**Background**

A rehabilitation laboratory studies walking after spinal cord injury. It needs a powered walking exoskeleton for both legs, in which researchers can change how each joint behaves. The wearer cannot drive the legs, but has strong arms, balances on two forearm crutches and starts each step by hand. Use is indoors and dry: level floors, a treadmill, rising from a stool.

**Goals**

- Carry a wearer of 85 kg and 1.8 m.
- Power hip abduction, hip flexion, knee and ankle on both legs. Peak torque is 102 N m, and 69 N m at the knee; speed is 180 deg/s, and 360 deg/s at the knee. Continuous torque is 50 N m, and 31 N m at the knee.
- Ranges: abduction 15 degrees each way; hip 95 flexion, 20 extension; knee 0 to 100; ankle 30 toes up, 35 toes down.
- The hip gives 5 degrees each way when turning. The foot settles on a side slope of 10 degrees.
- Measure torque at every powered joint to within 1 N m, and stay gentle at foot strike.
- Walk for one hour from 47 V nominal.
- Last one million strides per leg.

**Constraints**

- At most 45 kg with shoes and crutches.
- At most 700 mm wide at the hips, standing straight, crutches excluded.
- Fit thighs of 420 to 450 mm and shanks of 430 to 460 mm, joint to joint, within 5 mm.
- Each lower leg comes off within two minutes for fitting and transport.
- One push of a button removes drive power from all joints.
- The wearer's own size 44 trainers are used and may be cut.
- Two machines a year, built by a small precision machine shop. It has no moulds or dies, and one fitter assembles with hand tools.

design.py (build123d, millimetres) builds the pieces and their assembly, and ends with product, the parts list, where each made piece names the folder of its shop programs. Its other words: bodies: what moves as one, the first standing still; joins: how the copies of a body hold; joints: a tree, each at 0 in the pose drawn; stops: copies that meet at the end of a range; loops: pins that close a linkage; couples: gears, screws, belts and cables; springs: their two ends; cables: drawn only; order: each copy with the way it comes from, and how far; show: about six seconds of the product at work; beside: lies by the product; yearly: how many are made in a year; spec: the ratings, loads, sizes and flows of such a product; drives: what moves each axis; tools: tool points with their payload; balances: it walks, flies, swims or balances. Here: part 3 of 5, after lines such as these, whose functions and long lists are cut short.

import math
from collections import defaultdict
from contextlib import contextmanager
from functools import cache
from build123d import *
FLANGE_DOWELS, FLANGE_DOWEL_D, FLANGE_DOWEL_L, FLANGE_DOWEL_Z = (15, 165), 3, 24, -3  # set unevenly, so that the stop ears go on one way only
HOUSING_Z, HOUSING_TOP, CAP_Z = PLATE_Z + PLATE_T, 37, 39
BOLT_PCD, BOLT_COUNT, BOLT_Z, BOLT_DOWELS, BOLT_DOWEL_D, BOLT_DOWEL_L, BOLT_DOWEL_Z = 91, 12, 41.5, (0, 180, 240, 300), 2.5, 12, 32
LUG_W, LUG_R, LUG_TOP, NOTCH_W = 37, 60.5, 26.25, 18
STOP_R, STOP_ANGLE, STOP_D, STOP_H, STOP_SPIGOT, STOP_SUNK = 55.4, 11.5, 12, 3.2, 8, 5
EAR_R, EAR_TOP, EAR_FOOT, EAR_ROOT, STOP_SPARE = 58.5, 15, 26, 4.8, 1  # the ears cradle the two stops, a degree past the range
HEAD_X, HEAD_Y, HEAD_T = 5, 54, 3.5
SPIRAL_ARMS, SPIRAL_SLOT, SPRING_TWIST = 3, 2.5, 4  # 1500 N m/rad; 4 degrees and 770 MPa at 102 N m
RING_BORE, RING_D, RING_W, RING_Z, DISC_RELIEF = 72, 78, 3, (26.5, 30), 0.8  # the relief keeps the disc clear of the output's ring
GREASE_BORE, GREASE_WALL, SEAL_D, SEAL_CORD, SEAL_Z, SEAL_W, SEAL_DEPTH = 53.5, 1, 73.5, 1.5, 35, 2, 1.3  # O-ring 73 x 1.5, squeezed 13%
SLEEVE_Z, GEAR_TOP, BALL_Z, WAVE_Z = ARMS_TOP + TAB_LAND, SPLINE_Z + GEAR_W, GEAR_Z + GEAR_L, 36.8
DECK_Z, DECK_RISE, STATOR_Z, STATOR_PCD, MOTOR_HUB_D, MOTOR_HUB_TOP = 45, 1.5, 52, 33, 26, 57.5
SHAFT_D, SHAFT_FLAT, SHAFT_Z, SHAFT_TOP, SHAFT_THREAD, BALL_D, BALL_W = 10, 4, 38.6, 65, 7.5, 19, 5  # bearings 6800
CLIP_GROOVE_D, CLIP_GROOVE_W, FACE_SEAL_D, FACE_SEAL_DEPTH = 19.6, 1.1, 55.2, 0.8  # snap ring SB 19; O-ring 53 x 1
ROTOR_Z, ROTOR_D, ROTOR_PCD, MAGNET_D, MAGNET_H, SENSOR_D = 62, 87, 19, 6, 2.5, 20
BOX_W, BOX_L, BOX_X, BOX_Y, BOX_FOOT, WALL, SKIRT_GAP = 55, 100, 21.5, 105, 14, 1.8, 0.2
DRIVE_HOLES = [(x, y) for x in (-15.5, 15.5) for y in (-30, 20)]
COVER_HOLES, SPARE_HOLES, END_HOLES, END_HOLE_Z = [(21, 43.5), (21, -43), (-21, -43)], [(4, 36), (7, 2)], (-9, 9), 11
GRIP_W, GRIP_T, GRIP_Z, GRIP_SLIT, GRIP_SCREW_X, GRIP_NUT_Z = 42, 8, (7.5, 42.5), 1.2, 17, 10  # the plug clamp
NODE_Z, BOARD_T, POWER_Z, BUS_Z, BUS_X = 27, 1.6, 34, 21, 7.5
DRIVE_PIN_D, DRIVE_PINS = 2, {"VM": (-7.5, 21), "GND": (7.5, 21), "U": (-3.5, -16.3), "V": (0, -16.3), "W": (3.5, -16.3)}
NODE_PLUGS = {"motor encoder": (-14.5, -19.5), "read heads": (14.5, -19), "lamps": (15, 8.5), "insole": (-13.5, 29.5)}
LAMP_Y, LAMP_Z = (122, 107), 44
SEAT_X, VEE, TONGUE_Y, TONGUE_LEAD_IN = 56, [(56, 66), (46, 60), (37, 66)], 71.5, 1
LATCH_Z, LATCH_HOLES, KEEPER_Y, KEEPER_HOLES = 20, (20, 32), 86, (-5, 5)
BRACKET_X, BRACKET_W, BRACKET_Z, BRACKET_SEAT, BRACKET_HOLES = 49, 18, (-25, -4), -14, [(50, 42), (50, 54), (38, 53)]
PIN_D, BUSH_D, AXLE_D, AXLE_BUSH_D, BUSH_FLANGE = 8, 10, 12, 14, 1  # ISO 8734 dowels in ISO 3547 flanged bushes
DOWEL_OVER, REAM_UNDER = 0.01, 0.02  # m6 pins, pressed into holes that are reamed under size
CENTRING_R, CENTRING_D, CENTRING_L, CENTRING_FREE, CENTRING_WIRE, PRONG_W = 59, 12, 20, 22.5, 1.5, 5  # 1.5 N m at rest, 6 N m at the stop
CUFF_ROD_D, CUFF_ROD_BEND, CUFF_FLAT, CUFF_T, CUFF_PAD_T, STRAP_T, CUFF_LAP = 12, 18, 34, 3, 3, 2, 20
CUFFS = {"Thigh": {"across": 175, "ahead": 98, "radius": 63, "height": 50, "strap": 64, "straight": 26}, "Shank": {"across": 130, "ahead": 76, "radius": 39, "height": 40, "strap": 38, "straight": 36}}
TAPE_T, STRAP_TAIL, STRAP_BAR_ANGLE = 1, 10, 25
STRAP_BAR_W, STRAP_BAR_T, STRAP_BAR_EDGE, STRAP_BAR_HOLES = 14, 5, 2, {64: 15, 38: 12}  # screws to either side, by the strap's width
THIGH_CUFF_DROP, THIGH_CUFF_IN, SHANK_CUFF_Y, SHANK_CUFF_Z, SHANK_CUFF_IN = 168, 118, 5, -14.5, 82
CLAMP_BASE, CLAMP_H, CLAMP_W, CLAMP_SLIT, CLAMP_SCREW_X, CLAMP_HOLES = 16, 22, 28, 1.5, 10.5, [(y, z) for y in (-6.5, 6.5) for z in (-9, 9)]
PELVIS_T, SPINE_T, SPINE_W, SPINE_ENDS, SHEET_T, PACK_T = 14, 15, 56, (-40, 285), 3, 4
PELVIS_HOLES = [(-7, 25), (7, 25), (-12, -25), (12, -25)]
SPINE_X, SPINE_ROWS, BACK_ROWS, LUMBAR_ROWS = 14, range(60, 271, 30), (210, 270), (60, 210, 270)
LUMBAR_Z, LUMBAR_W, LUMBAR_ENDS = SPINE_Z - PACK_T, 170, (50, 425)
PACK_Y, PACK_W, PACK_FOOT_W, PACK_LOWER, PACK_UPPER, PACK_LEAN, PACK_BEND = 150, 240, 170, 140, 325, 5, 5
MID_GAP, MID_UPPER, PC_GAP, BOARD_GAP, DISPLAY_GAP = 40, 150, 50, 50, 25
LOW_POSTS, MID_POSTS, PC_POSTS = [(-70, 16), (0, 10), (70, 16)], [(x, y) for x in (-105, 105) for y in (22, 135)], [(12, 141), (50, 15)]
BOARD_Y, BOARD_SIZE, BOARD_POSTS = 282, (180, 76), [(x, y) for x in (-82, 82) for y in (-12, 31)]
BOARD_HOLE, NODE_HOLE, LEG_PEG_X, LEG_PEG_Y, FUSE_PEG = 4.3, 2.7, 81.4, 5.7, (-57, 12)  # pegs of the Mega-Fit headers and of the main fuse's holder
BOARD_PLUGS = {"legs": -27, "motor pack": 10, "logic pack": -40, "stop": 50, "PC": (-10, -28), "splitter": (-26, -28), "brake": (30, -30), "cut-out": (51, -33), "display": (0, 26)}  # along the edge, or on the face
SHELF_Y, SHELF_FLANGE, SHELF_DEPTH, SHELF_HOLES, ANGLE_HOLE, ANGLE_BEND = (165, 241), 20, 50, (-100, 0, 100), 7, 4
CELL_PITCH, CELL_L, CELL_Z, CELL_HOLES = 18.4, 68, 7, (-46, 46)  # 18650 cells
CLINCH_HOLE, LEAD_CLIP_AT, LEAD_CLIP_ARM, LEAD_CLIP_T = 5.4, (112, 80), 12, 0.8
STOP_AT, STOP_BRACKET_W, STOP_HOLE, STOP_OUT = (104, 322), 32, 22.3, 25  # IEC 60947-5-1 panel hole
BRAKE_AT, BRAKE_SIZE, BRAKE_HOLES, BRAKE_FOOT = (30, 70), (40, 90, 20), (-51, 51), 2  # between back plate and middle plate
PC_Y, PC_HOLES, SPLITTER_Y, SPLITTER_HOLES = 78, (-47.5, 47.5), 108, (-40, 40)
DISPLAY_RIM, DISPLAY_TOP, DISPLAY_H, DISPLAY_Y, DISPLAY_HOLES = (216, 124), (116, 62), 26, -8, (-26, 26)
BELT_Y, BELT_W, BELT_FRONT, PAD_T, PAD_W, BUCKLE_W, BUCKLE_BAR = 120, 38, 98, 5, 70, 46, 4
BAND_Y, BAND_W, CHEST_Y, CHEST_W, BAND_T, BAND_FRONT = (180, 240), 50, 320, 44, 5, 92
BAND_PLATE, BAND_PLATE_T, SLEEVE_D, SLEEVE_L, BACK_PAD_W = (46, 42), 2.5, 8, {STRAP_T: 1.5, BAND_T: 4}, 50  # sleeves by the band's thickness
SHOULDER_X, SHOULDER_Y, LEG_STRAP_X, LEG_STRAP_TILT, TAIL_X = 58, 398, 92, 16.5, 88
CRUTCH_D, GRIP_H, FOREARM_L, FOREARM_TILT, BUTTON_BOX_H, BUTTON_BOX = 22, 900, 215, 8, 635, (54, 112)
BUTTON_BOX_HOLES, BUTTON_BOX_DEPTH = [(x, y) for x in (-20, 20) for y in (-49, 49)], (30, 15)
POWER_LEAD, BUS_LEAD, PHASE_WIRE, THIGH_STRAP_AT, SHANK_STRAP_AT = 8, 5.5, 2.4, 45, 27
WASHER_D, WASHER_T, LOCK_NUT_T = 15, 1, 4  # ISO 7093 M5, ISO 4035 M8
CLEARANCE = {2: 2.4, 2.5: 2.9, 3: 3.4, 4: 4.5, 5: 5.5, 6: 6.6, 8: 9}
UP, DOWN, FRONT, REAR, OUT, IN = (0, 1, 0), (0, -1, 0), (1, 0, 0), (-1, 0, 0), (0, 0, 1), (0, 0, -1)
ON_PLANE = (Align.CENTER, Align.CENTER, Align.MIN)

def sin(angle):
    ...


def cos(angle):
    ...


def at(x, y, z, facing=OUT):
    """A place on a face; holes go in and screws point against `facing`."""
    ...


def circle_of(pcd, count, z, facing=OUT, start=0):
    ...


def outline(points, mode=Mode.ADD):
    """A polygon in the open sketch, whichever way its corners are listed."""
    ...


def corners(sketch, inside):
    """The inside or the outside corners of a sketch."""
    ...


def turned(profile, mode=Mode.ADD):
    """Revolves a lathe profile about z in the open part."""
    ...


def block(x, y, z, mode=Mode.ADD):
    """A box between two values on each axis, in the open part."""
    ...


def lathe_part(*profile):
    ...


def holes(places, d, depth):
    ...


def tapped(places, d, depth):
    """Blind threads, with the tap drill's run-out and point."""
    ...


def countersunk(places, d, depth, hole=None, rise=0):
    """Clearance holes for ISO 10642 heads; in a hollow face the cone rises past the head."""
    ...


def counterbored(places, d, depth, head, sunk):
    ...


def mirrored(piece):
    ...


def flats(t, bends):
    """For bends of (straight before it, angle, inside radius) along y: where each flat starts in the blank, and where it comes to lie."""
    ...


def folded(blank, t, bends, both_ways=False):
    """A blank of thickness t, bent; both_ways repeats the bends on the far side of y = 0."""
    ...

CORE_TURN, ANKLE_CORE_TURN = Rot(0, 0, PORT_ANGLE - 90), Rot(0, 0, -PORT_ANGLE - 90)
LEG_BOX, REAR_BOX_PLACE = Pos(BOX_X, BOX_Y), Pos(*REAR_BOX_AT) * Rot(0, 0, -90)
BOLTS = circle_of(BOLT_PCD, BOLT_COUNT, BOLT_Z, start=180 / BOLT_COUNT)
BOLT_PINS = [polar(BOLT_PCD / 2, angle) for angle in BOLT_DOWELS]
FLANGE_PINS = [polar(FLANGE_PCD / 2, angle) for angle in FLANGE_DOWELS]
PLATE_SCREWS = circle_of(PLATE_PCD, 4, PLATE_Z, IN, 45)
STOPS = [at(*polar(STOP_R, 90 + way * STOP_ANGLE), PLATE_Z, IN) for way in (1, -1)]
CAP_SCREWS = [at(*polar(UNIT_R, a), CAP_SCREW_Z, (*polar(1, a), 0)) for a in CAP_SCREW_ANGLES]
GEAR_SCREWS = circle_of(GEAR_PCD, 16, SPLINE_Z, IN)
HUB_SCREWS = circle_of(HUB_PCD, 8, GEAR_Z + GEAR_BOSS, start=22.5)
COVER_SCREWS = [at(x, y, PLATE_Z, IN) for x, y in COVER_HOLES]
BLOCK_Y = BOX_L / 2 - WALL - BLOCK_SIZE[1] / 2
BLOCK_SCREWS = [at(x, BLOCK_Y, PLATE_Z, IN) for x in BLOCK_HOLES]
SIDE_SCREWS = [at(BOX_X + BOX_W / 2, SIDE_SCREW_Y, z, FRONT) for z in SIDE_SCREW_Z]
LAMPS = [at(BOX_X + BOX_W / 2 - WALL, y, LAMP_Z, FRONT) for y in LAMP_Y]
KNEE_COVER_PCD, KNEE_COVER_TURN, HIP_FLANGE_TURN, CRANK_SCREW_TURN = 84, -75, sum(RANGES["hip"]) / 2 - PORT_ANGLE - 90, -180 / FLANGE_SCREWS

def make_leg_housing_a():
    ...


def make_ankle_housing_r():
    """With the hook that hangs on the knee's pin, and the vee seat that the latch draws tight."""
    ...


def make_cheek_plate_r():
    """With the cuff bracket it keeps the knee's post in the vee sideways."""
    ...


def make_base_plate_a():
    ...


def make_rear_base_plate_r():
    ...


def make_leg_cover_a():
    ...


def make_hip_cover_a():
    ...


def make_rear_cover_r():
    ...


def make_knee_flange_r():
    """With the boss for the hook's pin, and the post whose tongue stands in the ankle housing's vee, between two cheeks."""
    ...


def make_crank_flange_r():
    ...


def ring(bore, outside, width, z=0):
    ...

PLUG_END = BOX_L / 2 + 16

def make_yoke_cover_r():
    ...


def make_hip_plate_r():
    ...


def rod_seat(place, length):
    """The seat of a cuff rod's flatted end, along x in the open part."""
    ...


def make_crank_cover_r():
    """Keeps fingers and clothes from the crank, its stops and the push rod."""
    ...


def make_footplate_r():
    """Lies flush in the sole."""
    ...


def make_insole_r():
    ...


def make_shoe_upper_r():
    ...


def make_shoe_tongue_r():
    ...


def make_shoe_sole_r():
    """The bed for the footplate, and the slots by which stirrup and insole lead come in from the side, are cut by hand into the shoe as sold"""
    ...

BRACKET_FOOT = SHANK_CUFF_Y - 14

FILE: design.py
@cache
def make_cuff_bracket():
    """Its foot clears the crank's ears, and rises into the inner cheek of the knee's tongue."""
    rear, front = BRACKET_X - BRACKET_W / 2, BRACKET_X + BRACKET_W / 2
    with BuildPart() as bracket:
        with BuildSketch(Plane.XY.offset(BRACKET_Z[0])) as arm:
            outline([(rear, BRACKET_FOOT), (front, BRACKET_FOOT), (front, 62), (30, 62), (30, 46), (rear, 36)])
            fillet(corners(arm, inside=True), 6.5)
        extrude(amount=BRACKET_Z[1] - BRACKET_Z[0])
        with BuildSketch(Plane.XY.offset(BRACKET_Z[1])) as cheek:
            outline([(front, 24), (front, TONGUE_Y - 1), (41, TONGUE_Y - 1), (36, 62), (30, 62), (30, 46), (rear, 36), (rear, 24)])
            Circle(EAR_R + 1, mode=Mode.SUBTRACT)
            fillet(corners(cheek, inside=True), 3.2)
        extrude(amount=HOUSING_Z - BRACKET_Z[1])
        rod_seat(Pos(BRACKET_X, SHANK_CUFF_Y, SHANK_CUFF_Z), BRACKET_W)
        holes([at(BRACKET_X, BRACKET_FOOT, SHANK_CUFF_Z, DOWN)], 8, SHANK_CUFF_Y - BRACKET_FOOT)
        counterbored([at(x, y, BRACKET_Z[0], IN) for x, y in BRACKET_HOLES], 6, HOUSING_Z - BRACKET_Z[0], 10.5, BRACKET_SEAT - BRACKET_Z[0])
    return bracket.part


@cache
def make_cuff_clamp():
    with BuildPart() as clamp:
        with BuildSketch() as side:
            with Locations((0.5, 0)):
                RectangleRounded(2 * CLAMP_BASE + 1, CLAMP_H, 1.5)
            Circle(CUFF_ROD_D / 2 + 0.01, mode=Mode.SUBTRACT)
            Rectangle(2 * CLAMP_BASE, CLAMP_SLIT, align=(Align.MIN, Align.CENTER), mode=Mode.SUBTRACT)
        extrude(amount=CLAMP_W / 2, both=True)
        counterbored([at(CLAMP_SCREW_X, CLAMP_H / 2, 0, UP)], 5, CLAMP_H / 2, 9, 4)
        holes([at(CLAMP_SCREW_X, 0, 0, UP)], 5, CLAMP_H / 2)
        tapped([at(-CLAMP_BASE, y, z, REAR) for y, z in CLAMP_HOLES], 4, 6.5)
    return clamp.part


def shell_bends(kind):
    return [(CUFF_FLAT / 2, 90, CUFFS[kind]["radius"])]


def pad_bends(kind):
    return [(CUFF_FLAT / 2, 90, CUFFS[kind]["radius"] - CUFF_PAD_T)]


def tape_bends(kind):
    return [(2, 90, CUFFS[kind]["radius"] + CUFF_T)]


STRAP_BAR_FLAT = STRAP_BAR_W - 2 * STRAP_BAR_EDGE
BAR_FOLD = (STRAP_TAIL + STRAP_BAR_FLAT / 2, 180, STRAP_BAR_T / 2)


def strap_bends(kind):
    """From its tail under the bar, round and over the bar and down onto the shell's outer side, behind the leg, and forward over the hook tape on the inner side."""
    radius, straight = CUFFS[kind]["radius"] + CUFF_T, CUFFS[kind]["straight"] + CUFF_T
    edge, drop = Vector(STRAP_BAR_FLAT / 2, radius + STRAP_T + STRAP_BAR_T / 2), radius - STRAP_BAR_T / 2
    slope = math.degrees(math.atan2(edge.X, edge.Y) + math.acos(drop / edge.length))
    return [BAR_FOLD, (STRAP_BAR_FLAT, slope, STRAP_BAR_T / 2), (math.sqrt(edge.length ** 2 - drop ** 2), 90 - STRAP_BAR_ANGLE - slope, radius),
            (straight, 90, radius), (CUFF_FLAT, 90, radius + TAPE_T), (straight - TAPE_T, 90, radius + TAPE_T)]


def strap_seat(kind):
    """Under the strap's bar, on the shell's outside in its bend; y points to the fold."""
    radius, across, forward = CUFFS[kind]["radius"] + CUFF_T, sin(STRAP_BAR_ANGLE), cos(STRAP_BAR_ANGLE)
    return Plane((0, -CUFF_FLAT / 2 - radius * across, radius - radius * forward), x_dir=REAR, z_dir=(0, -across, -forward)).location


def bar_holes(width, y=0):
    return [(way * STRAP_BAR_HOLES[width], y) for way in (1, -1)]


def strap_screws(kind):
    return [strap_seat(kind) * at(x, y, -CUFF_T, IN) for x, y in bar_holes(CUFFS[kind]["strap"])]


@cache
def make_strap_bar(width):
    """Screwed down on a strap's tail. The strap folds back over it, so that its pull bears on the bar's whole edge"""
    with BuildPart() as bar:
        with BuildSketch():
            Rectangle(width, STRAP_BAR_W)
            round_holes(bar_holes(width), 4)
        extrude(amount=STRAP_BAR_T)
        fillet(bar.edges().filter_by(Axis.X), STRAP_BAR_EDGE)
    return bar.part


TAPE_PLACE = Pos(0, CUFF_FLAT / 2 - 2, -TAPE_T)


@cache
def shell_blank(kind):
    with BuildSketch() as blank:
        RectangleRounded(CUFFS[kind]["height"], 2 * (flats(CUFF_T, shell_bends(kind))[-1][0] + CUFF_LAP), 6)
    return blank.sketch


@cache
def band_blank(width, t, bends, last, hole=0, window=False):
    """A strip that is bent alike on both sides of its middle, where it may have holes for two sleeves or a window for a band plate."""
    with BuildSketch() as blank:
        Rectangle(width, 2 * (flats(t, bends)[-1][0] + last))
        if hole:
            with Locations((0, -SPINE_X), (0, SPINE_X)):
                Circle(hole / 2, mode=Mode.SUBTRACT)
        if window:
            RectangleRounded(BAND_PLATE[1] + 2, BAND_PLATE[0] + 2, 6, mode=Mode.SUBTRACT)
    return blank.sketch


def pad_blank(kind):
    return band_blank(CUFFS[kind]["height"] + 4, CUFF_PAD_T, tuple(pad_bends(kind)), CUFF_LAP + 2)


@cache
def strip_blank(width, bends, last, barred=False, t=STRAP_T):
    with BuildSketch() as blank:
        Rectangle(width, flats(t, bends)[-1][0] + last, align=(Align.CENTER, Align.MIN))
        if barred:
            round_holes(bar_holes(width, STRAP_TAIL), CLEARANCE[4])
    return blank.sketch


def strap_blank(kind):
    return strip_blank(CUFFS[kind]["strap"], tuple(strap_bends(kind)), 2, barred=True)


def tape_blank(kind):
    return strip_blank(CUFFS[kind]["height"] - 4, tuple(tape_bends(kind)), CUFF_LAP - 2, t=TAPE_T)


SHELL_SCREWS = [at(y, z, CUFF_T) for y, z in CLAMP_HOLES]

def cuff_shell(kind):
    with BuildPart() as shell:
        add(folded(shell_blank(kind), CUFF_T, shell_bends(kind), both_ways=True))
        countersunk(SHELL_SCREWS, 4, CUFF_T)
        countersunk(strap_screws(kind), 4, CUFF_T + 1, rise=0.5)
    return shell.part


def cuff_strap(kind):
    """Loop webbing: one end is clamped to the shell, the other peels off the hook tape to let the leg in."""
    return folded(strap_blank(kind), STRAP_T, strap_bends(kind))


@cache
def make_thigh_shell():
    return cuff_shell("Thigh")


@cache
def make_shank_shell():
    return cuff_shell("Shank")


@cache
def make_thigh_pad():
    return folded(pad_blank("Thigh"), CUFF_PAD_T, pad_bends("Thigh"), both_ways=True)


@cache
def make_shank_pad():
    return folded(pad_blank("Shank"), CUFF_PAD_T, pad_bends("Shank"), both_ways=True)


@cache
def make_thigh_strap():
    return cuff_strap("Thigh")


@cache
def make_shank_strap():
    return cuff_strap("Shank")


@cache
def make_thigh_hook_tape():
    return folded(tape_blank("Thigh"), TAPE_T, tape_bends("Thigh"))


@cache
def make_shank_hook_tape():
    return folded(tape_blank("Shank"), TAPE_T, tape_bends("Shank"))


# ---------------------------------------------------------------- bought parts of the legs
def make_cable_strap():
    return ring(CUFF_ROD_D, CUFF_ROD_D + 6, 14, -7)


def bush(bore, outside, flange, length):
    r = (bore + DOWEL_OVER) / 2 + 0.02
    return lathe_part((r, BUSH_FLANGE), (flange / 2, BUSH_FLANGE), (flange / 2, 0), (outside / 2, 0), (outside / 2, BUSH_FLANGE - length, 0.3), (r, BUSH_FLANGE - length))


def make_pivot_bush():
    return bush(PIN_D, BUSH_D, 15, 9.5)


def make_axle_bush():
    return bush(AXLE_D, AXLE_BUSH_D, 20, 7)


def make_centring_spring():
    return ring(CENTRING_D - 2 * CENTRING_WIRE, CENTRING_D, CENTRING_L)


BAIL_AT, LATCH_PIN_AT, LATCH_T = (3.1, 76), (7, 42), 1.5


@cache
def make_latch():
    with BuildPart() as latch:
        block((0, LATCH_T), (14, 58), (-9, 9))
        for z in (-9, 7.5):
            block((0, 10), (47, 58), (z, z + LATCH_T))
        with BuildSketch():
            outline([(4, 56), (10, 56), (10, 40), (9, 12), (12, 2), (10, 1.4), (6.5, 11), (4, 40)])
        extrude(amount=7.5, both=True)
        block((LATCH_T, 20), (15, 37), (-4.5, 4.5), Mode.SUBTRACT)
        with BuildLine() as bail:
            FilletPolyline((*LATCH_PIN_AT, -6), (*LATCH_PIN_AT, -11.5), (*BAIL_AT, -11.5), (*BAIL_AT, 11.5), (*LATCH_PIN_AT, 11.5), (*LATCH_PIN_AT, 6), radius=2)
        with BuildSketch(Plane(bail.line @ 0, z_dir=bail.line % 0)):
            Circle(1.5)
        sweep()
        holes([at(LATCH_T, y, 0, FRONT) for y in LATCH_HOLES], CLEARANCE[4], LATCH_T)
    return latch.part


@cache
def make_keeper():
    with BuildPart() as keeper:
        with BuildSketch():
            x, y = BAIL_AT
            outline([(0, y - 4.5), (x + 3.2, y - 4.5), (x + 3.2, y + 1.5), (x + 1.55, y + 1.5), (x + 1.55, y - 1.5), (LATCH_T, y - 1.5), (LATCH_T, 99), (0, 99)])
        extrude(amount=9, both=True)
        holes([at(LATCH_T, KEEPER_Y, z, FRONT) for z in KEEPER_HOLES], CLEARANCE[3], LATCH_T)
    return keeper.part


# ================================================================ spine and backpack
@cache
def make_spine():
    with BuildPart() as spine:
        with BuildSketch():
            with Locations((0, sum(SPINE_ENDS) / 2)):
                RectangleRounded(SPINE_W, SPINE_ENDS[1] - SPINE_ENDS[0], 6)
            with Locations((0, 165)):
                SlotOverall(210, 15, rotation=90, mode=Mode.SUBTRACT)
        extrude(amount=SPINE_T)
        holes([at(x, y, SPINE_T) for x, y in PELVIS_HOLES], 6, SPINE_T)
        holes([at(x, y, SPINE_T) for x in (-SPINE_X, SPINE_X) for y in SPINE_ROWS], 5, SPINE_T)
    return spine.part


def round_holes(points, d):
    with Locations(*points):
        Circle(d / 2, mode=Mode.SUBTRACT)


@cache
def make_clamp_plate():
    with BuildPart() as plate:
        with BuildSketch() as plan:
            outline([(-21, -38), (21, -38), (14.5, 38), (-14.5, 38)])
            fillet(plan.vertices(), 4)
            round_holes(PELVIS_HOLES, CLEARANCE[6])
        extrude(amount=SHEET_T)
    return plate.part


SHOULDER_SCREWS = [(way * SHOULDER_X + x, y) for way in (1, -1) for x, y in bar_holes(BELT_W, SHOULDER_Y)]


@cache
def make_band_plate():
    """Clamps the belt or a band across its width. It comes down on two sleeves, so that its screws bear on metal"""
    with BuildPart() as plate:
        with BuildSketch():
            RectangleRounded(*BAND_PLATE, 5)
            round_holes([(-SPINE_X, 0), (SPINE_X, 0)], CLEARANCE[5])
        extrude(amount=BAND_PLATE_T)
    return plate.part


@cache
def make_lumbar_plate():
    with BuildPart() as plate:
        with BuildSketch():
            with Locations((0, sum(LUMBAR_ENDS) / 2)):
                RectangleRounded(LUMBAR_W, LUMBAR_ENDS[1] - LUMBAR_ENDS[0], 18)
            with Locations(*[(x, y) for x in (-58, 58) for y in (115, 195, 275, 355)]):
                SlotOverall(56, 12, rotation=90, mode=Mode.SUBTRACT)
            round_holes([(x, y) for x in (-SPINE_X, SPINE_X) for y in (*LUMBAR_ROWS, BELT_Y, *BAND_Y, CHEST_Y)], CLEARANCE[5])
            round_holes(SHOULDER_SCREWS, CLEARANCE[4])
        extrude(amount=PACK_T)
    return plate.part


# The middle plate stands off the back plate, so its bend comes later and its upper flat starts earlier.
MID_SHIFT = (MID_GAP + PACK_T) * math.tan(math.radians(PACK_LEAN / 2))
BACK_BENDS, MID_BENDS = [(PACK_LOWER, -PACK_LEAN, PACK_BEND)], [(PACK_LOWER + MID_SHIFT, -PACK_LEAN, PACK_BEND)]
UPPER_FROM, UPPER_PLACE = flats(PACK_T, BACK_BENDS)[1]
MID_FROM = flats(PACK_T, MID_BENDS)[1][0] + MID_SHIFT
ANGLE_FACE = SHELF_FLANGE + ANGLE_BEND
SHELF_SCREWS = [(x, y + ANGLE_FACE - ANGLE_HOLE) for y in SHELF_Y for x in SHELF_HOLES]
BOARD_FEET = [(x, BOARD_Y + y) for x, y in BOARD_POSTS]
BRAKE_SCREWS = [(BRAKE_AT[0], BRAKE_AT[1] + y) for y in BRAKE_HOLES]
STOP_SCREWS = [(STOP_AT[0] + x, STOP_AT[1] - SHEET_T - ANGLE_FACE + ANGLE_HOLE) for x in (-8, 8)]


def pack_outline(top):
    half = [(PACK_FOOT_W / 2, 0), (PACK_W / 2, PACK_LOWER - 12), (PACK_W / 2, top)]
    return half + [(-x, y) for x, y in half[::-1]]


@cache
def back_plate_blank():
    with BuildSketch() as blank:
        outline(pack_outline(UPPER_FROM + PACK_UPPER))
        fillet(blank.vertices(), 14)
        round_holes([(x, y - PACK_Y) for x in (-SPINE_X, SPINE_X) for y in BACK_ROWS], CLEARANCE[5])
        round_holes(LOW_POSTS, CLEARANCE[4])
        with Locations((0, UPPER_FROM)):
            round_holes(MID_POSTS + BOARD_FEET + SHELF_SCREWS + STOP_SCREWS, CLEARANCE[4])
            round_holes([(way * LEAD_CLIP_AT[0], LEAD_CLIP_AT[1]) for way in (1, -1)] + BRAKE_SCREWS, 4)
    return blank.sketch


@cache
def make_back_plate():
    return folded(back_plate_blank(), PACK_T, BACK_BENDS)


@cache
def middle_plate_blank():
    with BuildSketch() as blank:
        outline(pack_outline(MID_FROM + MID_UPPER))
        fillet(blank.vertices(), 14)
        with Locations((-36, 50), (36, 50)):
            SlotOverall(62, 18, mode=Mode.SUBTRACT)
        with Locations((0, 80)):
            SlotOverall(110, 22, mode=Mode.SUBTRACT)
        round_holes(LOW_POSTS + [(x, SPLITTER_Y) for x in SPLITTER_HOLES], CLEARANCE[4])
        round_holes([(-88, 68), (-88, 78)], CLEARANCE[3])
        with Locations((0, MID_FROM)):
            round_holes(MID_POSTS + PC_POSTS, CLEARANCE[4])
            round_holes([(x, PC_Y) for x in PC_HOLES], CLEARANCE[3])
    return blank.sketch


@cache
def make_middle_plate():
    return folded(middle_plate_blank(), PACK_T, MID_BENDS)


PC_BUTTON = (18, 112)


@cache
def make_pc_plate():
    with BuildPart() as plate:
        with BuildSketch() as plan:
            outline([(-125, 4), (-85, 4), (-85, -32), (20, -32), (20, 4), (125, 4), (125, 153), (-125, 153)])
            fillet(corners(plan, inside=False), 18)
            with Locations((72, PC_Y)):
                SlotOverall(122, 38, rotation=90, mode=Mode.SUBTRACT)
            round_holes([PC_BUTTON], 28)
        extrude(amount=PACK_T)
        countersunk([at(x, y, PACK_T) for x, y in MID_POSTS + PC_POSTS], 4, PACK_T)
    return plate.part


ANGLE_BENDS = [(SHELF_FLANGE, 90, ANGLE_BEND)]
ANGLE_FROM = flats(SHEET_T, ANGLE_BENDS)[1][0] - SHEET_T - ANGLE_BEND  # blank y of the back plate's face, seen from the standing leg
PACK_SCREW_Z = CELL_Z + CELL_PITCH


@cache
def shelf_blank():
    with BuildSketch() as blank:
        RectangleRounded(PACK_W, ANGLE_FROM + SHEET_T + ANGLE_BEND + SHELF_DEPTH, 5, align=(Align.CENTER, Align.MIN))
        round_holes([(x, ANGLE_HOLE) for x in SHELF_HOLES], CLINCH_HOLE)
        round_holes([(x, ANGLE_FROM + PACK_SCREW_Z) for x in CELL_HOLES], CLEARANCE[4])
    return blank.sketch


@cache
def make_shelf():
    return folded(shelf_blank(), SHEET_T, ANGLE_BENDS)


@cache
def stop_bracket_blank():
    with BuildSketch() as blank:
        RectangleRounded(STOP_BRACKET_W, ANGLE_FROM + STOP_OUT + 17, 4, align=(Align.CENTER, Align.MIN))
        round_holes([(x - STOP_AT[0], ANGLE_HOLE) for x, _ in STOP_SCREWS], CLINCH_HOLE)
        round_holes([(0, ANGLE_FROM + STOP_OUT)], STOP_HOLE)
    return blank.sketch


@cache
def make_stop_bracket():
    return folded(stop_bracket_blank(), SHEET_T, ANGLE_BENDS)


@cache
def make_power_board():
    with BuildPart() as board:
        with BuildSketch():
            RectangleRounded(*BOARD_SIZE, 3)
            round_holes(BOARD_POSTS, BOARD_HOLE)
            round_holes([(x, BOARD_PLUGS["legs"] + y) for x in (-LEG_PEG_X, LEG_PEG_X) for y in (-LEG_PEG_Y, LEG_PEG_Y)], 3)
            round_holes([FUSE_PEG], 2.4)
        extrude(amount=BOARD_T)
    return board.part


DISPLAY_RIM_Y, DISPLAY_SKIRT, DISPLAY_WALL = -20, 5, 2
DISPLAY_LAND = 1.5  # the rim stands upright, so that it has no feather edge


def display_body(inset):
    with BuildPart() as body:
        for z, y, size, radius in ((DISPLAY_LAND, DISPLAY_RIM_Y, DISPLAY_RIM, 12), (DISPLAY_H, DISPLAY_Y, DISPLAY_TOP, 12)):
            with BuildSketch(Plane.XY.offset(z - DISPLAY_SKIRT - inset)):
                with Locations((0, y)):
                    RectangleRounded(size[0] - 2 * inset, size[1] - 2 * inset, radius - inset)
        loft()
        extrude(body.faces().sort_by(Axis.Z)[0], amount=DISPLAY_LAND)
    return body.part


@cache
def make_display_cover():
    with BuildPart() as cover:
        with Locations(*BOARD_POSTS):
            Cylinder(6, DISPLAY_H, align=ON_PLANE)
        add(display_body(0.4), mode=Mode.INTERSECT)
        add(display_body(0) - display_body(DISPLAY_WALL))
        top = DISPLAY_H - DISPLAY_SKIRT
        with Locations(*[(x, DISPLAY_Y, top - 8) for x in DISPLAY_HOLES]):
            Cylinder(3.3, 7, align=ON_PLANE)
        holes([at(x, DISPLAY_Y, top) for x in DISPLAY_HOLES], 2.1, 8)
        block((-18, 18), (DISPLAY_Y - 12, DISPLAY_Y + 12), (top - 5, top + 1), Mode.SUBTRACT)
        counterbored([at(x, y, DISPLAY_H) for x, y in BOARD_POSTS], 4, DISPLAY_H, 8.5, DISPLAY_H - 3)
    return cover.part


# ---------------------------------------------------------------- bought parts of the backpack
@cache
def make_display():
    with BuildPart() as display:
        with BuildSketch():
            RectangleRounded(108, 54, 14)
        extrude(amount=2.5)
        block((-17, 17), (-11, 11), (-6, 0))
        block((-19, 19), (-12, 12), (1.7, 2.5), Mode.SUBTRACT)
        with GridLocations(80, 25, 2, 2):
            add(lathe_part((0, 0), (9, 0), (9, 4.5, 1), (0, 4.5)))
        countersunk([at(x, 0, 2.5) for x in DISPLAY_HOLES], 2.5, 2.5)
    return display.part


def battery(series, parallel):
    """Cells along z between two holders; y runs out from the back plate."""
    with BuildPart() as pack:
        with Locations((0, parallel * CELL_PITCH / 2)):
            with GridLocations(CELL_PITCH, CELL_PITCH, series, parallel):
                Cylinder(9, CELL_L, align=ON_PLANE)
            for z, t in ((0, 7), (CELL_L - 3, 3)):
                with Locations((0, 0, z)):
                    Box((series - 1) * CELL_PITCH, (parallel - 1) * CELL_PITCH, t, align=ON_PLANE)
        holes([at(x, CELL_PITCH, 0, IN) for x in CELL_HOLES], 4, 7)
    return pack.part


@cache
def make_motor_battery():
    return battery(13, 3)


@cache
def make_logic_battery():
    return battery(7, 2)


@cache
def make_computer():
    with BuildPart() as computer:
        with BuildSketch():
            RectangleRounded(115, 111, 10)
        extrude(amount=49)
        with Locations((PC_BUTTON[0], PC_BUTTON[1] - PC_Y, 49)):
            Cylinder(13.5, 4, align=ON_PLANE)
        with Locations((57.5, 0, 25), (-57.5, 0, 25)):
            with GridLocations(0, 8, 1, 10):
                Box(3, 3, 28, mode=Mode.SUBTRACT)
        holes([at(x, 0, 0, IN) for x in PC_HOLES], 3, 7)
    return computer.part


@cache
def make_bus_splitter():
    with BuildPart() as splitter:
        block((-55, 55), (-22, 22), (-28, 0))
        with Locations((0, -22, -14)):
            with GridLocations(24, 0, 4, 1):
                Box(14, 4, 12, mode=Mode.SUBTRACT)
        holes([at(x, 0, 0) for x in SPLITTER_HOLES], 4, 7)
    return splitter.part


@cache
def make_brake_resistor():
    width, length, height = BRAKE_SIZE
    with BuildPart() as resistor:
        Box(width, length, height, align=ON_PLANE)
        Box(width, 2 * BRAKE_HOLES[1] + 12, BRAKE_FOOT, align=ON_PLANE)
        holes([at(0, y, BRAKE_FOOT) for y in BRAKE_HOLES], CLEARANCE[4], BRAKE_FOOT)
    return resistor.part


def make_stop_button():
    return lathe_part((0, -12), (11, -12), (11, 0), (14.5, 0), (14.5, 9), (9, 9), (9, 15), (17, 17), (17, 24), (12, 28), (0, 29))


def make_stop_contacts():
    return lathe_part((0, -30), (13.5, -30), (13.5, 0), (11, 0), (11, -11), (0, -11))


@cache
def make_standoff(length, stud=True):
    with BuildPart() as post:
        with BuildSketch():
            RegularPolygon(3.5, 6, major_radius=False)
        extrude(amount=length)
        if stud:
            turned([(0, 0), (2, 0), (2, -8, 0.3), (0, -8)])
        holes([at(0, 0, length)] + [at(0, 0, 0, IN)] * (not stud), 4, 10)
    return post.part


def make_clinch_nut():
    return lathe_part((2, -0.9), (CLINCH_HOLE / 2, -0.9), (CLINCH_HOLE / 2, 0), (3.95, 0), (3.95, 2), (2, 2))


@cache
def make_lead_clip(d):
    """Its loop runs along y, beside the screw."""
    r = d / 2
    with BuildPart() as clip:
        with BuildSketch(Plane.XZ):
            outline([(-5, 0), (LEAD_CLIP_ARM, 0), (LEAD_CLIP_ARM, 2 * LEAD_CLIP_T), (-5, 2 * LEAD_CLIP_T)])
            with Locations((LEAD_CLIP_ARM, r + LEAD_CLIP_T)):
                Circle(r + LEAD_CLIP_T - 0.1)
                Circle(r, mode=Mode.SUBTRACT)
        extrude(amount=5, both=True)
        holes([at(0, 0, 2 * LEAD_CLIP_T)], CLEARANCE[4], 2 * LEAD_CLIP_T)
    return clip.part


# ================================================================ harness: each band starts flat against the spine
def through_buckle(straight):
    """The last bend of a strap: outward round a buckle's bar and back, where the ladder lock grips it."""
    return straight, -180, BUCKLE_BAR / 2


BELT_BENDS = ((105, 90, 78), (LUMBAR_Z + BELT_FRONT - 80 - 90, 90, 88), through_buckle(105 + 78 - 88 - BUCKLE_W / 2))
BELT_LAST = TAIL_X + 12 - BUCKLE_W / 2
PAD_BENDS = ((105, 90, 78 - PAD_T), (BELT_BENDS[1][0], 60, 88 - PAD_T))
BAND_BENDS = ((80, 90, 57), (LUMBAR_Z + BAND_FRONT - 62 - 82, 90, 77))
BAND_LAST = 80 + 57 - 77 - 0.5
SHOULDER_BENDS = ((BAR_FOLD[0], -180, BAR_FOLD[2]), (77, 90, 73), (LUMBAR_Z - STRAP_BAR_T + BAND_FRONT - 150, 90, 73), through_buckle(50))
PULL_END = 45
LEG_STRAP_BENDS = ((167, 90, 78), (LUMBAR_Z - PAD_T + BELT_FRONT - 2 * STRAP_T - 160, 90, 78), through_buckle(45))
BUCKLE_STRAP_BENDS, BUCKLE_STRAP_LAST = (through_buckle(68),), 18


# blank, thickness, bends, bent both ways
WEBBING = {"belt": lambda: (band_blank(BELT_W, STRAP_T, BELT_BENDS, BELT_LAST, SLEEVE_D), STRAP_T, BELT_BENDS, True),
           "pad": lambda: (band_blank(PAD_W, PAD_T, PAD_BENDS, 16, window=True), PAD_T, PAD_BENDS, True),
           "waist": lambda: (band_blank(BAND_W, BAND_T, BAND_BENDS, BAND_LAST, SLEEVE_D), BAND_T, BAND_BENDS, True),
           "chest": lambda: (band_blank(CHEST_W, BAND_T, BAND_BENDS, BAND_LAST, SLEEVE_D), BAND_T, BAND_BENDS, True),
           "shoulder": lambda: (strip_blank(BELT_W, SHOULDER_BENDS, PULL_END, barred=True), STRAP_T, SHOULDER_BENDS, False),
           "leg": lambda: (strip_blank(BELT_W, LEG_STRAP_BENDS, PULL_END), STRAP_T, LEG_STRAP_BENDS, False),
           "buckle": lambda: (strip_blank(BELT_W, BUCKLE_STRAP_BENDS, BUCKLE_STRAP_LAST), STRAP_T, BUCKLE_STRAP_BENDS, False)}


@cache
def make_pelvis_belt():
    return folded(*WEBBING["belt"]())


@cache
def make_pelvis_pad():
    return folded(*WEBBING["pad"]())


@cache
def make_waist_band():
    return folded(*WEBBING["waist"]())


@cache
def make_chest_band():
    return folded(*WEBBING["chest"]())


@cache
def make_shoulder_strap():
    return folded(*WEBBING["shoulder"]())


@cache
def make_leg_strap():
    return folded(*WEBBING["leg"]())


@cache
def make_buckle_strap():
    return folded(*WEBBING["buckle"]())


def tab(width, length):
    with BuildPart() as piece:
        with BuildSketch():
            RectangleRounded(width, length, 2)
        extrude(amount=STRAP_T)
    return piece.part


@cache
def make_band_tab():
    return tab(BELT_W, BAND_W)


@cache
def make_band_flap():
    return tab(116, CHEST_W - 2)


@cache
def make_back_pad():
    """One to each side of the band plates"""
    with BuildPart() as pad:
        with BuildSketch():
            with Locations((0, (BAND_Y[0] + CHEST_Y) / 2)):
                RectangleRounded(BACK_PAD_W, CHEST_Y - BAND_Y[0] + CHEST_W, 12)
        extrude(amount=PAD_T)
    return pad.part


@cache
def make_belt_tail():
    return tab(30, 130)


@cache
def make_buckle():
    """The webbing comes in under z = 0 and goes back over the bar at each end."""
    top, room = BUCKLE_BAR + STRAP_T, BUCKLE_BAR / 2 + STRAP_T + 0.5
    with BuildPart() as buckle:
        with BuildSketch(Plane.XY.offset(-5)):
            RectangleRounded(BUCKLE_W + 20, BELT_W + 10, 5)
            with Locations((-6, BELT_W / 2 + 5), (-6, -BELT_W / 2 - 5)):
                SlotOverall(18, 6, mode=Mode.SUBTRACT)
        extrude(amount=top + 5)
        for way in (1, -1):
            block(sorted((way * BUCKLE_W / 2, way * BUCKLE_W)), (-BELT_W / 2, BELT_W / 2), (-STRAP_T, top), Mode.SUBTRACT)
            block(sorted((way * (BUCKLE_W / 2 - room), way * (BUCKLE_W / 2 + room))), (-BELT_W / 2, BELT_W / 2), (-5, top), Mode.SUBTRACT)
            with Locations(at(way * BUCKLE_W / 2, 0, BUCKLE_BAR / 2, UP)):
                Cylinder(BUCKLE_BAR / 2, BELT_W + 2)
        block((10, 11), (-BELT_W, BELT_W), (top - 1.5, top), Mode.SUBTRACT)
    return buckle.part


# ================================================================ crutches: z runs up the tube from the tip, the grip points to -y
ELBOW = Pos(0, 0, GRIP_H + 25) * Rot(-FOREARM_TILT, 0, 0)
TIP_H, SLEEVE_H = 42, GRIP_H - 110


def make_crutch_tip():
    return lathe_part((0, 0), (12, 0.5), (21, 4), (21, 12), (15, 24), (14, TIP_H), (9.5, TIP_H), (9.5, 14), (0, 14))


def make_crutch_tube():
    r = CRUTCH_D / 2
    return lathe_part((8, 14), (9.5, 14), (9.5, 330), (r + 1.5, 330), (r + 1.5, 345), (r, 345), (r, GRIP_H - 20), (r - 1.5, GRIP_H - 20), (r - 1.5, 346), (8, 346))


@cache
def make_crutch_grip():
    with BuildPart() as grip:
        r = CRUTCH_D / 2
        turned([(r, SLEEVE_H), (r + 2.5, SLEEVE_H), (r + 5, GRIP_H - 15), (r + 4, GRIP_H + 25), (0, GRIP_H + 32), (0, GRIP_H - 20), (r, GRIP_H - 20)])
        with Locations(at(0, 0, GRIP_H, DOWN)):
            add(lathe_part((0, 0), (12, 0), (15, 30), (17, 70), (15, 105), (18, 114), (18, 120, 2), (6, 120), (6, 105), (0, 105)))
        with Locations(ELBOW):
            add(lathe_part((0, 0), (12, 0), (10, FOREARM_L - 20), (0, FOREARM_L - 20)))
    return grip.part


@cache
def make_crutch_cuff():
    with BuildPart() as cuff:
        with BuildSketch():
            with Locations((0, -46)):
                Circle(45)
                Circle(41, mode=Mode.SUBTRACT)
                Rectangle(24, 50, align=(Align.CENTER, Align.MAX), mode=Mode.SUBTRACT)
            with Locations((0, 3)):
                RectangleRounded(24, 14, 4)
        extrude(amount=36)
    return cuff.part


def make_step_button():
    return lathe_part((0, -15), (6.02, -15, 0.5), (6.02, 0), (9, 0), (9, 4, 1.5), (0, 4))


def button_box_half(depth, screws):
    """Half of the box that is clamped round the crutch; its rim lies on z = 0.2, just short of the tube's axis."""
    with BuildPart() as half:
        with BuildSketch(Plane.XY.offset(0.2)):
            RectangleRounded(*BUTTON_BOX, 5)
        extrude(amount=depth)
        chamfer(half.edges().group_by(Axis.Z)[-1], 2)
        with BuildSketch():
            RectangleRounded(BUTTON_BOX[0] - 4, BUTTON_BOX[1] - 24, 3)
        extrude(amount=depth - 2, mode=Mode.SUBTRACT)
        with Locations(at(0, 0, 0, UP)):
            Cylinder(CRUTCH_D / 2, BUTTON_BOX[1] + 2, mode=Mode.SUBTRACT)
        screws()
    return half.part


@cache
def make_button_box():
    depth = BUTTON_BOX_DEPTH[0]

    def pilots():
        holes([at(x, y, 0, IN) for x, y in BUTTON_BOX_HOLES], 2.1, 12)
        holes([at(x, BUTTON_BOX[1] / 2, depth - 10, UP) for x in (-15, 15)], 4, 13)

    return button_box_half(depth, pilots)


@cache
def make_button_box_lid():
    def seats():
        holes([at(x, y, 20) for x, y in BUTTON_BOX_HOLES], 6, 17)
        countersunk([at(x, y, 3) for x, y in BUTTON_BOX_HOLES], 2.5, 3)

    return button_box_half(BUTTON_BOX_DEPTH[1], seats)


@cache
def make_button_node():
    with BuildPart() as node:
        block((-20, 20), (-35, 35), (BUTTON_BOX_DEPTH[0] - 14, BUTTON_BOX_DEPTH[0] - 2))
    return node.part


# ================================================================ standard fasteners
def hexagon_socket(top, flats_across, depth):
    with BuildSketch(Plane.XY.offset(top)) as key:
        RegularPolygon(flats_across / 2, 6, major_radius=False)
    extrude(key.sketch, -depth, mode=Mode.SUBTRACT)


SCREW_KINDS = {"Cap screw": "ISO4762", "Button screw": "ISO7380", "Countersunk screw": "ISO10642", "Set screw": "ISO4026"}
CAP_HEAD = {2.5: (4.5, 2), 3: (5.5, 2.5), 4: (7, 3), 5: (8.5, 4), 6: (10, 5), 8: (13, 6)}
BUTTON_HEAD = {2.5: (4.7, 1.4, 1.5), 3: (5.7, 1.65, 2), 4: (7.6, 2.2, 2.5), 5: (9.5, 2.75, 3), 6: (10.5, 3.3, 4), 8: (14, 4.4, 5)}


@cache
def make_screw(kind, d, length):
    r = d / 2
    tip = [(0, -length), (r, -length, 0.1 * d)]
    with BuildPart() as screw:
        if kind == "Cap screw":
            turned([*tip, (r, 0), (CAP_HEAD[d][0] / 2, 0), (CAP_HEAD[d][0] / 2, d, 0.08 * d), (0, d)])
            hexagon_socket(d, CAP_HEAD[d][1], 0.55 * d)
        elif kind == "Button screw":
            head, high, key = BUTTON_HEAD[d]
            turned([*tip, (r, 0), (head / 2, 0), (head / 2, 0.15 * high), (0.43 * head, 0.5 * high), (0.33 * head, 0.82 * high), (0.23 * head, high), (0, high)])
            hexagon_socket(high, key * 0.9, 0.7 * high)
        elif kind == "Set screw":
            turned([*tip, (r, 0), (0, 0)])
            hexagon_socket(0, d / 2, 0.45 * d)
        else:
            turned([*tip, (r, -0.62 * d), (1.12 * d, 0), (0, 0)])
            hexagon_socket(0, 0.62 * d, 0.45 * d)
    return screw.part


@cache
def hexagon_nut(d, flats_across, height):
    with BuildPart() as nut:
        with BuildSketch():
            RegularPolygon(flats_across / 2, 6, major_radius=False)
            Circle(d / 2, mode=Mode.SUBTRACT)
        extrude(amount=height)
    return nut.part


def make_lock_nut():
    return hexagon_nut(8, 13, LOCK_NUT_T)


def make_clamp_nut():
    return hexagon_nut(3, 5.5, 2.4)


def make_strap_nut():
    return hexagon_nut(5, 8, 4.7)


def make_rod_washer():
    return ring(5.3, WASHER_D, WASHER_T)


def make_spacer_sleeve(length):
    return ring(5.3, SLEEVE_D, length)


def make_dowel(d, length, thread=None):
    r = (d + DOWEL_OVER) / 2
    end = [(thread[0] / 2, length), (thread[0] / 2, length - thread[1]), (0, length - thread[1])] if thread else [(0, length)]
    return lathe_part((0, 0), (r, 0, d / 10), (r, length, d / 10), *end)


# ================================================================ mirrored pieces
@cache
def make_leg_housing_b():
    return mirrored(make_leg_housing_a())


@cache
def make_ankle_housing_l():
    return mirrored(make_ankle_housing_r())


@cache
def make_cheek_plate_l():
    return mirrored(make_cheek_plate_r())


@cache
def make_cuff_bracket_l():
    return mirrored(make_cuff_bracket())


@cache
def make_base_plate_b():
    return mirrored(make_base_plate_a())


@cache
def make_rear_base_plate_l():
    return mirrored(make_rear_base_plate_r())


@cache
def make_leg_cover_b():
    return mirrored(make_leg_cover_a())


@cache
def make_hip_cover_b():
    return mirrored(make_hip_cover_a())


@cache
def make_rear_cover_l():
    return mirrored(make_rear_cover_r())


@cache
def make_knee_flange_l():
    return mirrored(make_knee_flange_r())


@cache
def make_crank_flange_l():
    return mirrored(make_crank_flange_r())


@cache
def make_yoke_cover_l():
    return mirrored(make_yoke_cover_r())


@cache
def make_hip_plate_l():
    return mirrored(make_hip_plate_r())


@cache
def make_crank_cover_l():
    return mirrored(make_crank_cover_r())


@cache
def make_footplate_l():
    return mirrored(make_footplate_r())


@cache
def make_insole_l():
    return mirrored(make_insole_r())


@cache
def make_shoe_upper_l():
    return mirrored(make_shoe_upper_r())


@cache
def make_shoe_sole_l():
    return mirrored(make_shoe_sole_r())


@cache
def make_shoe_tongue_l():
    return mirrored(make_shoe_tongue_r())


# ================================================================ putting it together
PLACES, BODIES, STEPS, JOINS = defaultdict(list), defaultdict(list), [[]], []
JOINTS, COUPLES, DRIVES, LOOPS, STOPPED, SPRINGS, CABLES, SCREWS = [], [], [], [], [], [], [], {}
HANDED = {**dict.fromkeys(("Leg housing", "Base plate", "Leg cover", "Hip cover"), "AB"),
          **dict.fromkeys(("Ankle housing", "Cheek plate", "Rear base plate", "Rear cover", "Knee flange", "Crank flange", "Yoke cover", "Hip plate", "Crank cover", "Footplate", "Insole", "Shoe upper", "Shoe sole", "Shoe tongue"), "RL")}
# pieces that serve the other leg when they are turned over
TURNED_OVER = {**dict.fromkeys(("Side arm", "Arm cover", "Thigh cuff rod", "Shank cuff rod", "Clamp block", "Plug clamp"), Rot(0, 0, 180)), **dict.fromkeys(("Ankle lever", "Cuff clamp", "Latch", "Keeper"), Rot(0, 180, 0))}


def listed(vector):
    return [round(value, 4) for value in vector]


def join(first, second, how):
    JOINS.extend([a, b, how] for a in first for b in second)


class Bench:
    """A frame on one body, in which pieces are placed as on the right leg; hand -1 mirrors its x."""

    def __init__(self, frame, body, hand=1):
        self.frame, self.body, self.hand = frame, body, hand

    def place(self, local):
        if self.hand < 0:
            plane = Plane(local)
            local = Plane((-plane.origin.X, plane.origin.Y, plane.origin.Z), (plane.x_dir.X, -plane.x_dir.Y, -plane.x_dir.Z), (-plane.z_dir.X, plane.z_dir.Y, plane.z_dir.Z)).location
        return self.frame * local

    def on(self, local=Location(), body=None, flip=False):
        return Bench(self.place(local), body or self.body, -self.hand if flip else self.hand)

    def point(self, x=0, y=0, z=0):
        return listed(self.place(Pos(x, y, z)).position)

    def way(self, direction):
        return listed(self.place(Pos(*direction)).position - self.frame.position)

    def axis(self, direction):
        return [self.hand * value for value in self.way(Vector(direction).normalized())]

    def lay(self, piece, *places):
        """Places copies of a piece, and gives their names."""
        turn = TURNED_OVER.get(piece, Location()) if self.hand < 0 else Location()
        if piece in HANDED:
            piece += " " + HANDED[piece][self.hand < 0]
        names = []
        for local in places or [Location()]:
            PLACES[piece].append(self.place(local) * turn)
            names.append(f"{piece}-{len(PLACES[piece])}")
        BODIES[self.body] += names
        return names

    def newest(self, piece):
        """The copy of a piece that was placed last."""
        piece += " " + HANDED[piece][self.hand < 0] if piece in HANDED else ""
        return [f"{piece}-{len(PLACES[piece])}"]

    def step(self, copies, way=OUT, travel=80, **how):
        comes = {"from": self.way(Vector(way).normalized()), "travel": travel} if STEPS[-1] and way else {}
        STEPS[-1].append({"put": copies, **comes, **how})
        return copies

    def put(self, piece, *places, way=OUT, travel=80, **how):
        return self.step(self.lay(piece, *places), way, travel, **how)

    def driven_in(self, piece, places, travel):
        """Screws, pins and bushes, each along its own axis."""
        alike = defaultdict(list)
        for local in places:
            alike[tuple(listed(Plane(local).z_dir))].append(local)
        return [name for way, some in alike.items() for name in self.put(piece, *some, way=way, travel=travel)]

    def screws(self, kind, d, length, places, travel=0):
        name = f"{kind} M{d}x{length}"
        SCREWS[name] = {"bought": f"{SCREW_KINDS[kind]} M{d}x{length}"}
        return self.driven_in(name, places, travel or length + 4)

    @contextmanager
    def group(self, name, way=OUT, travel=80, **how):
        STEPS.append([])
        yield
        steps = STEPS.pop()
        first = not STEPS[-1]
        STEPS[-1].append({"group": name, "steps": steps})
        self.step(["@" + name], None if first else way, travel, **how)

    def hinge(self, name, moves, direction, limits=None, drawn=0, **more):
        """A joint of this body through the frame's origin."""
        span = {"range": [limit - drawn for limit in limits]} if limits else {}
        JOINTS.append({"name": name, "type": "hinge", "on": self.body, "moves": moves, "at": self.point(), "axis": self.axis(direction), **span, **more})

    def via(self, point, direction):
        """A point of a cable."""
        return [self.body, self.point(*point), self.way(Vector(direction).normalized())]


def cable(d, finish, *through):
    CABLES.append({"d": d, "finish": finish, "through": list(through)})


def back(via):
    return [via[0], via[1], [-value for value in via[2]]]

# ---------------------------------------------------------------- actuator
def fit_gear(name, housing, core, output, ratio):
    """All that lies in and on a gear housing, up to the base plate. The ratio is the rotor's turn for the joint's."""
    gear = {50: "Knee ", 100: ""}[abs(ratio)]
    rotor, hub = core.on(body=name + " rotor"), output.on(body=name + " hub")
    with output.group(name + " bearing"):
        sleeve = output.put("Bearing sleeve")
        join(sleeve, output.put("Encoder ring", Pos(0, 0, RING_Z[0])), "glue")
        join(sleeve, output.driven_in("Dowel 3x24", [at(x, y, FLANGE_DOWEL_Z + FLANGE_DOWEL_L, IN) for x, y in FLANGE_PINS], 12), "press")
        core.step(core.lay("Roller outer ring") + output.lay("Roller inner ring"), IN)
        output.put("Ring nut", way=IN)
    spring = output.put("Spring", way=IN)
    hub.put("Hub nut", way=IN)
    with hub.group(name + " grease cup"):
        join(hub.put("Encoder disc"), hub.put("Encoder ring", Pos(0, 0, RING_Z[1]), way=IN), "glue")
    flexspline = hub.put((gear + "flexspline").capitalize())
    hub.screws("Cap screw", 5, 16, HUB_SCREWS)
    # The driven angle is the limb's. The gear's output leads it by the spring's twist, which the two encoder rings read; the rotor's ratio leaves that twist out
    output.hinge(name + " spring", hub.body, OUT, (-SPRING_TWIST, SPRING_TWIST), flexes=spring[0])
    for level in (0, 1):
        core.put("Read head", Pos(0, 0, LUG_TOP + level * HEAD_T), way=UP, travel=30)
    core.screws("Cap screw", 2.5, 12, [at(x, HEAD_Y, LUG_TOP + 2 * HEAD_T) for x in (-HEAD_X, HEAD_X)])
    with core.group(name + " motor"):
        plate = core.put("Motor plate")
        join(plate, core.driven_in("Dowel 2.5x12", [at(x, y, BOLT_DOWEL_Z) for x, y in BOLT_PINS], 16), "press")
        for level in (1, 0):
            seat = Pos(0, 0, BALL_Z + level * BALL_W)
            core.step(core.lay("Ball outer ring", seat) + rotor.lay("Ball inner ring", seat), IN)
        core.put("Snap ring", Pos(0, 0, BALL_Z - 1), way=IN)
        core.put("O-ring", Pos(0, 0, GEAR_TOP + FACE_SEAL_DEPTH / 2), way=IN)
        core.put((gear + "circular spline").capitalize(), way=IN)
        core.screws("Cap screw", 3, 12, GEAR_SCREWS)
        core.put("Grease seal", Pos(0, 0, SEAL_Z + SEAL_W / 2), way=IN)
        stator = core.put("Stator")
        core.screws("Cap screw", 3, 8, circle_of(STATOR_PCD, 3, STATOR_Z + 2.5, start=90))
        join(rotor.put("Input shaft"), rotor.put("Magnet", Pos(0, 0, SHAFT_TOP - MAGNET_H)), "glue")
        wave = rotor.put((gear + "wave generator").capitalize(), way=IN)
        rotor.screws("Button screw", 4, 8, [at(0, 0, WAVE_Z, IN)])
    core.screws("Cap screw", 2.5, 12, BOLTS)
    bell = rotor.put("Rotor")
    rotor.screws("Countersunk screw", 3, 6, circle_of(ROTOR_PCD, 3, ROTOR_Z + 2, start=90))
    housing.put("Rear base plate" if "abduction" in name else "Base plate", way=IN)
    core.screws("Countersunk screw", 2, 6, PLATE_SCREWS)
    core.driven_in("Stop bush", STOPS, 12)
    core.screws("Countersunk screw", 4, 20, [p * Pos(0, 0, STOP_H) for p in STOPS])
    core.hinge(name + " rotor", rotor.body, OUT)
    COUPLES.append({"follows": name + " rotor", "drive": name, "ratio": ratio, "between": wave + flexspline, "unit": True})
    DRIVES.append({"joint": name, "by": stator + bell, **RATINGS[abs(ratio)]})


RATINGS = {100: {"rated": 50, "peak": 102, "speed": 180}, 50: {"rated": 31, "peak": 69, "speed": 360}}
BOARD_TOP = NODE_Z + BOARD_T


def node_plug(box, name, z=BOARD_TOP + 4, way=IN, beside=0):
    """A lead's end at the node board, which is the same in mirrored boxes."""
    x, y = NODE_PLUGS[name]
    return box.via((box.hand * x, y + beside, z), way)


def fit_electronics(name, unit, core, box, cover):
    box.put("Clamp block", Pos(0, BLOCK_Y))
    box.screws("Countersunk screw", 2.5, 8, BLOCK_SCREWS)
    box.put("Motor drive")
    with box.group(name + " node"):
        board = box.put("Node board", Pos(0, 0, NODE_Z))
        join(board, box.put("Power socket") + box.put("Bus socket", way=IN), "solder")
    box.screws("Cap screw", 2.5, 25, [at(x, y, BOARD_TOP) for x, y in DRIVE_HOLES])
    with core.group(name + " cap"):
        join(core.put("Motor cap"), core.put("Motor encoder", way=IN) + core.put("Lead guide", way=IN), "glue")
    core.screws("Button screw", 2.5, 6, CAP_SCREWS)
    with unit.group(name + " cover"):
        shell = unit.put(cover)
        if cover == "Hip cover":
            green, red = LAMPS if name.startswith("right") else LAMPS[::-1]
            join(shell, unit.put("Green lamp", green, way=REAR, travel=12) + unit.put("Red lamp", red, way=REAR, travel=12), "glue")
    box.driven_in("Cover screw", COVER_SCREWS, 14)
    if cover != "Rear cover":
        unit.screws("Countersunk screw", 2.5, 8, SIDE_SCREWS)
    grip = box.on(Pos(0, (BOX_L + GRIP_T) / 2))
    with grip.group(name + " plug clamp", UP, 20):
        clamp = grip.put("Plug clamp")
        grip.put("Clamp nut", Pos(GRIP_SCREW_X, 0, GRIP_NUT_Z), way=FRONT, travel=12)
        grip.screws("Cap screw", 3, 35, [at(GRIP_SCREW_X, 0, GRIP_Z[1])])
    grip.screws("Cap screw", 2.5, 16, [at(x, GRIP_T / 2, END_HOLE_Z, UP) for x in END_HOLES])
    power = box.put("Power plug", way=UP, travel=24)
    bus = box.put("Bus plug", *[Pos(x, 0) for x in (BUS_X, -BUS_X)[:1 if "ankle" in name else 2]], way=UP, travel=24)
    join(box.newest("Power socket"), power, "press")  # all plugs latch, and come out by hand once the clamp is slack
    join(box.newest("Bus socket"), bus, "press")
    join(clamp, power + bus, "clamp")

    # motor phases, the motor encoder's flat lead and the read heads' flat lead
    rear = cover == "Rear cover"
    for k in (-1, 0, 1):
        x = k * (PHASE_WIRE + 0.1)
        turn = [core.via((x, 44, 43), UP), unit.via((x - 56, 12, 43), UP), unit.via((x - 56, 72, 43), UP), unit.via((-36, 100 - x, 40), FRONT)] if rear else [core.via((x, 52, 43), UP)]
        cable(PHASE_WIRE, "black rubber", core.via((x, 39, 43), UP), *turn, box.via((k * DRIVE_PINS["W"][0], -27, BOARD_TOP + 3), (0, 1, -0.3)))
    turn = [unit.via((-57, 9, 47), UP), unit.via((-57, 76, 47), UP), unit.via((-36, 106, 42), FRONT)] if rear else [core.via((0, 54, 47), UP)]
    cable(1, "orange plastic", core.via((0, 9, 67.8), UP), core.via((0, 43.5, 67.8), UP), core.via((0, 47.15, 64), IN), core.via((0, 47.15, 49.8), IN), core.via((0, 50.2, 46.8), UP), *turn,
          box.via((-6 * box.hand, -29, BOARD_TOP + 12), (-box.hand, 1, 0)), node_plug(box, "motor encoder"))
    turn = [core.via((NOTCH_W / 2 - 1, 55, 28), FRONT), unit.via((-55, 84, 31), UP), unit.via((-36, 92, 32), FRONT)] if rear else [core.via((0, LUG_R - 1.5, 29.5), UP)]
    cable(1, "orange plastic", *turn, box.via((8 * box.hand, -33, BOARD_TOP + 8), (box.hand, 1, 0.3)), node_plug(box, "read heads"))
    if cover == "Hip cover":
        for k, (y, leg) in enumerate((y, leg) for y in LAMP_Y for leg in (1, -1)):
            cable(0.9, "red plastic" if leg > 0 else "black plastic", unit.via((BOX_X + BOX_W / 2 - WALL - 5, y + leg, LAMP_Z), REAR), node_plug(box, "lamps", beside=1.5 - k))


def leg_actuator(name, body, place, housing, cover, output, flange, ratio, downward, pin=None):
    """A hip, knee or ankle unit; those whose box points down are the knee's, mirrored."""
    frame = body.on(place)
    unit = frame.on(Rot(0, 0, 180), flip=True) if downward else frame
    core, box = unit.on(CORE_TURN), unit.on(LEG_BOX)
    (frame if housing == "Ankle housing" else unit).put(housing)
    fit_gear(name, unit, core, output.on(Rot(0, 0, CRANK_SCREW_TURN * (flange == "Crank flange"))), ratio)
    fit_electronics(name, unit, core, box, cover)
    if pin:
        with output.group(name + " flange", IN):
            join(output.put(flange), output.driven_in(*pin, 24), "press")
    else:
        output.put(flange, way=IN)
    return box


def power_lead(box, x):
    return box.via((x, PLUG_END, POWER_Z), UP)


def bus_lead(box, x):
    return box.via((x, PLUG_END, BUS_Z), UP)
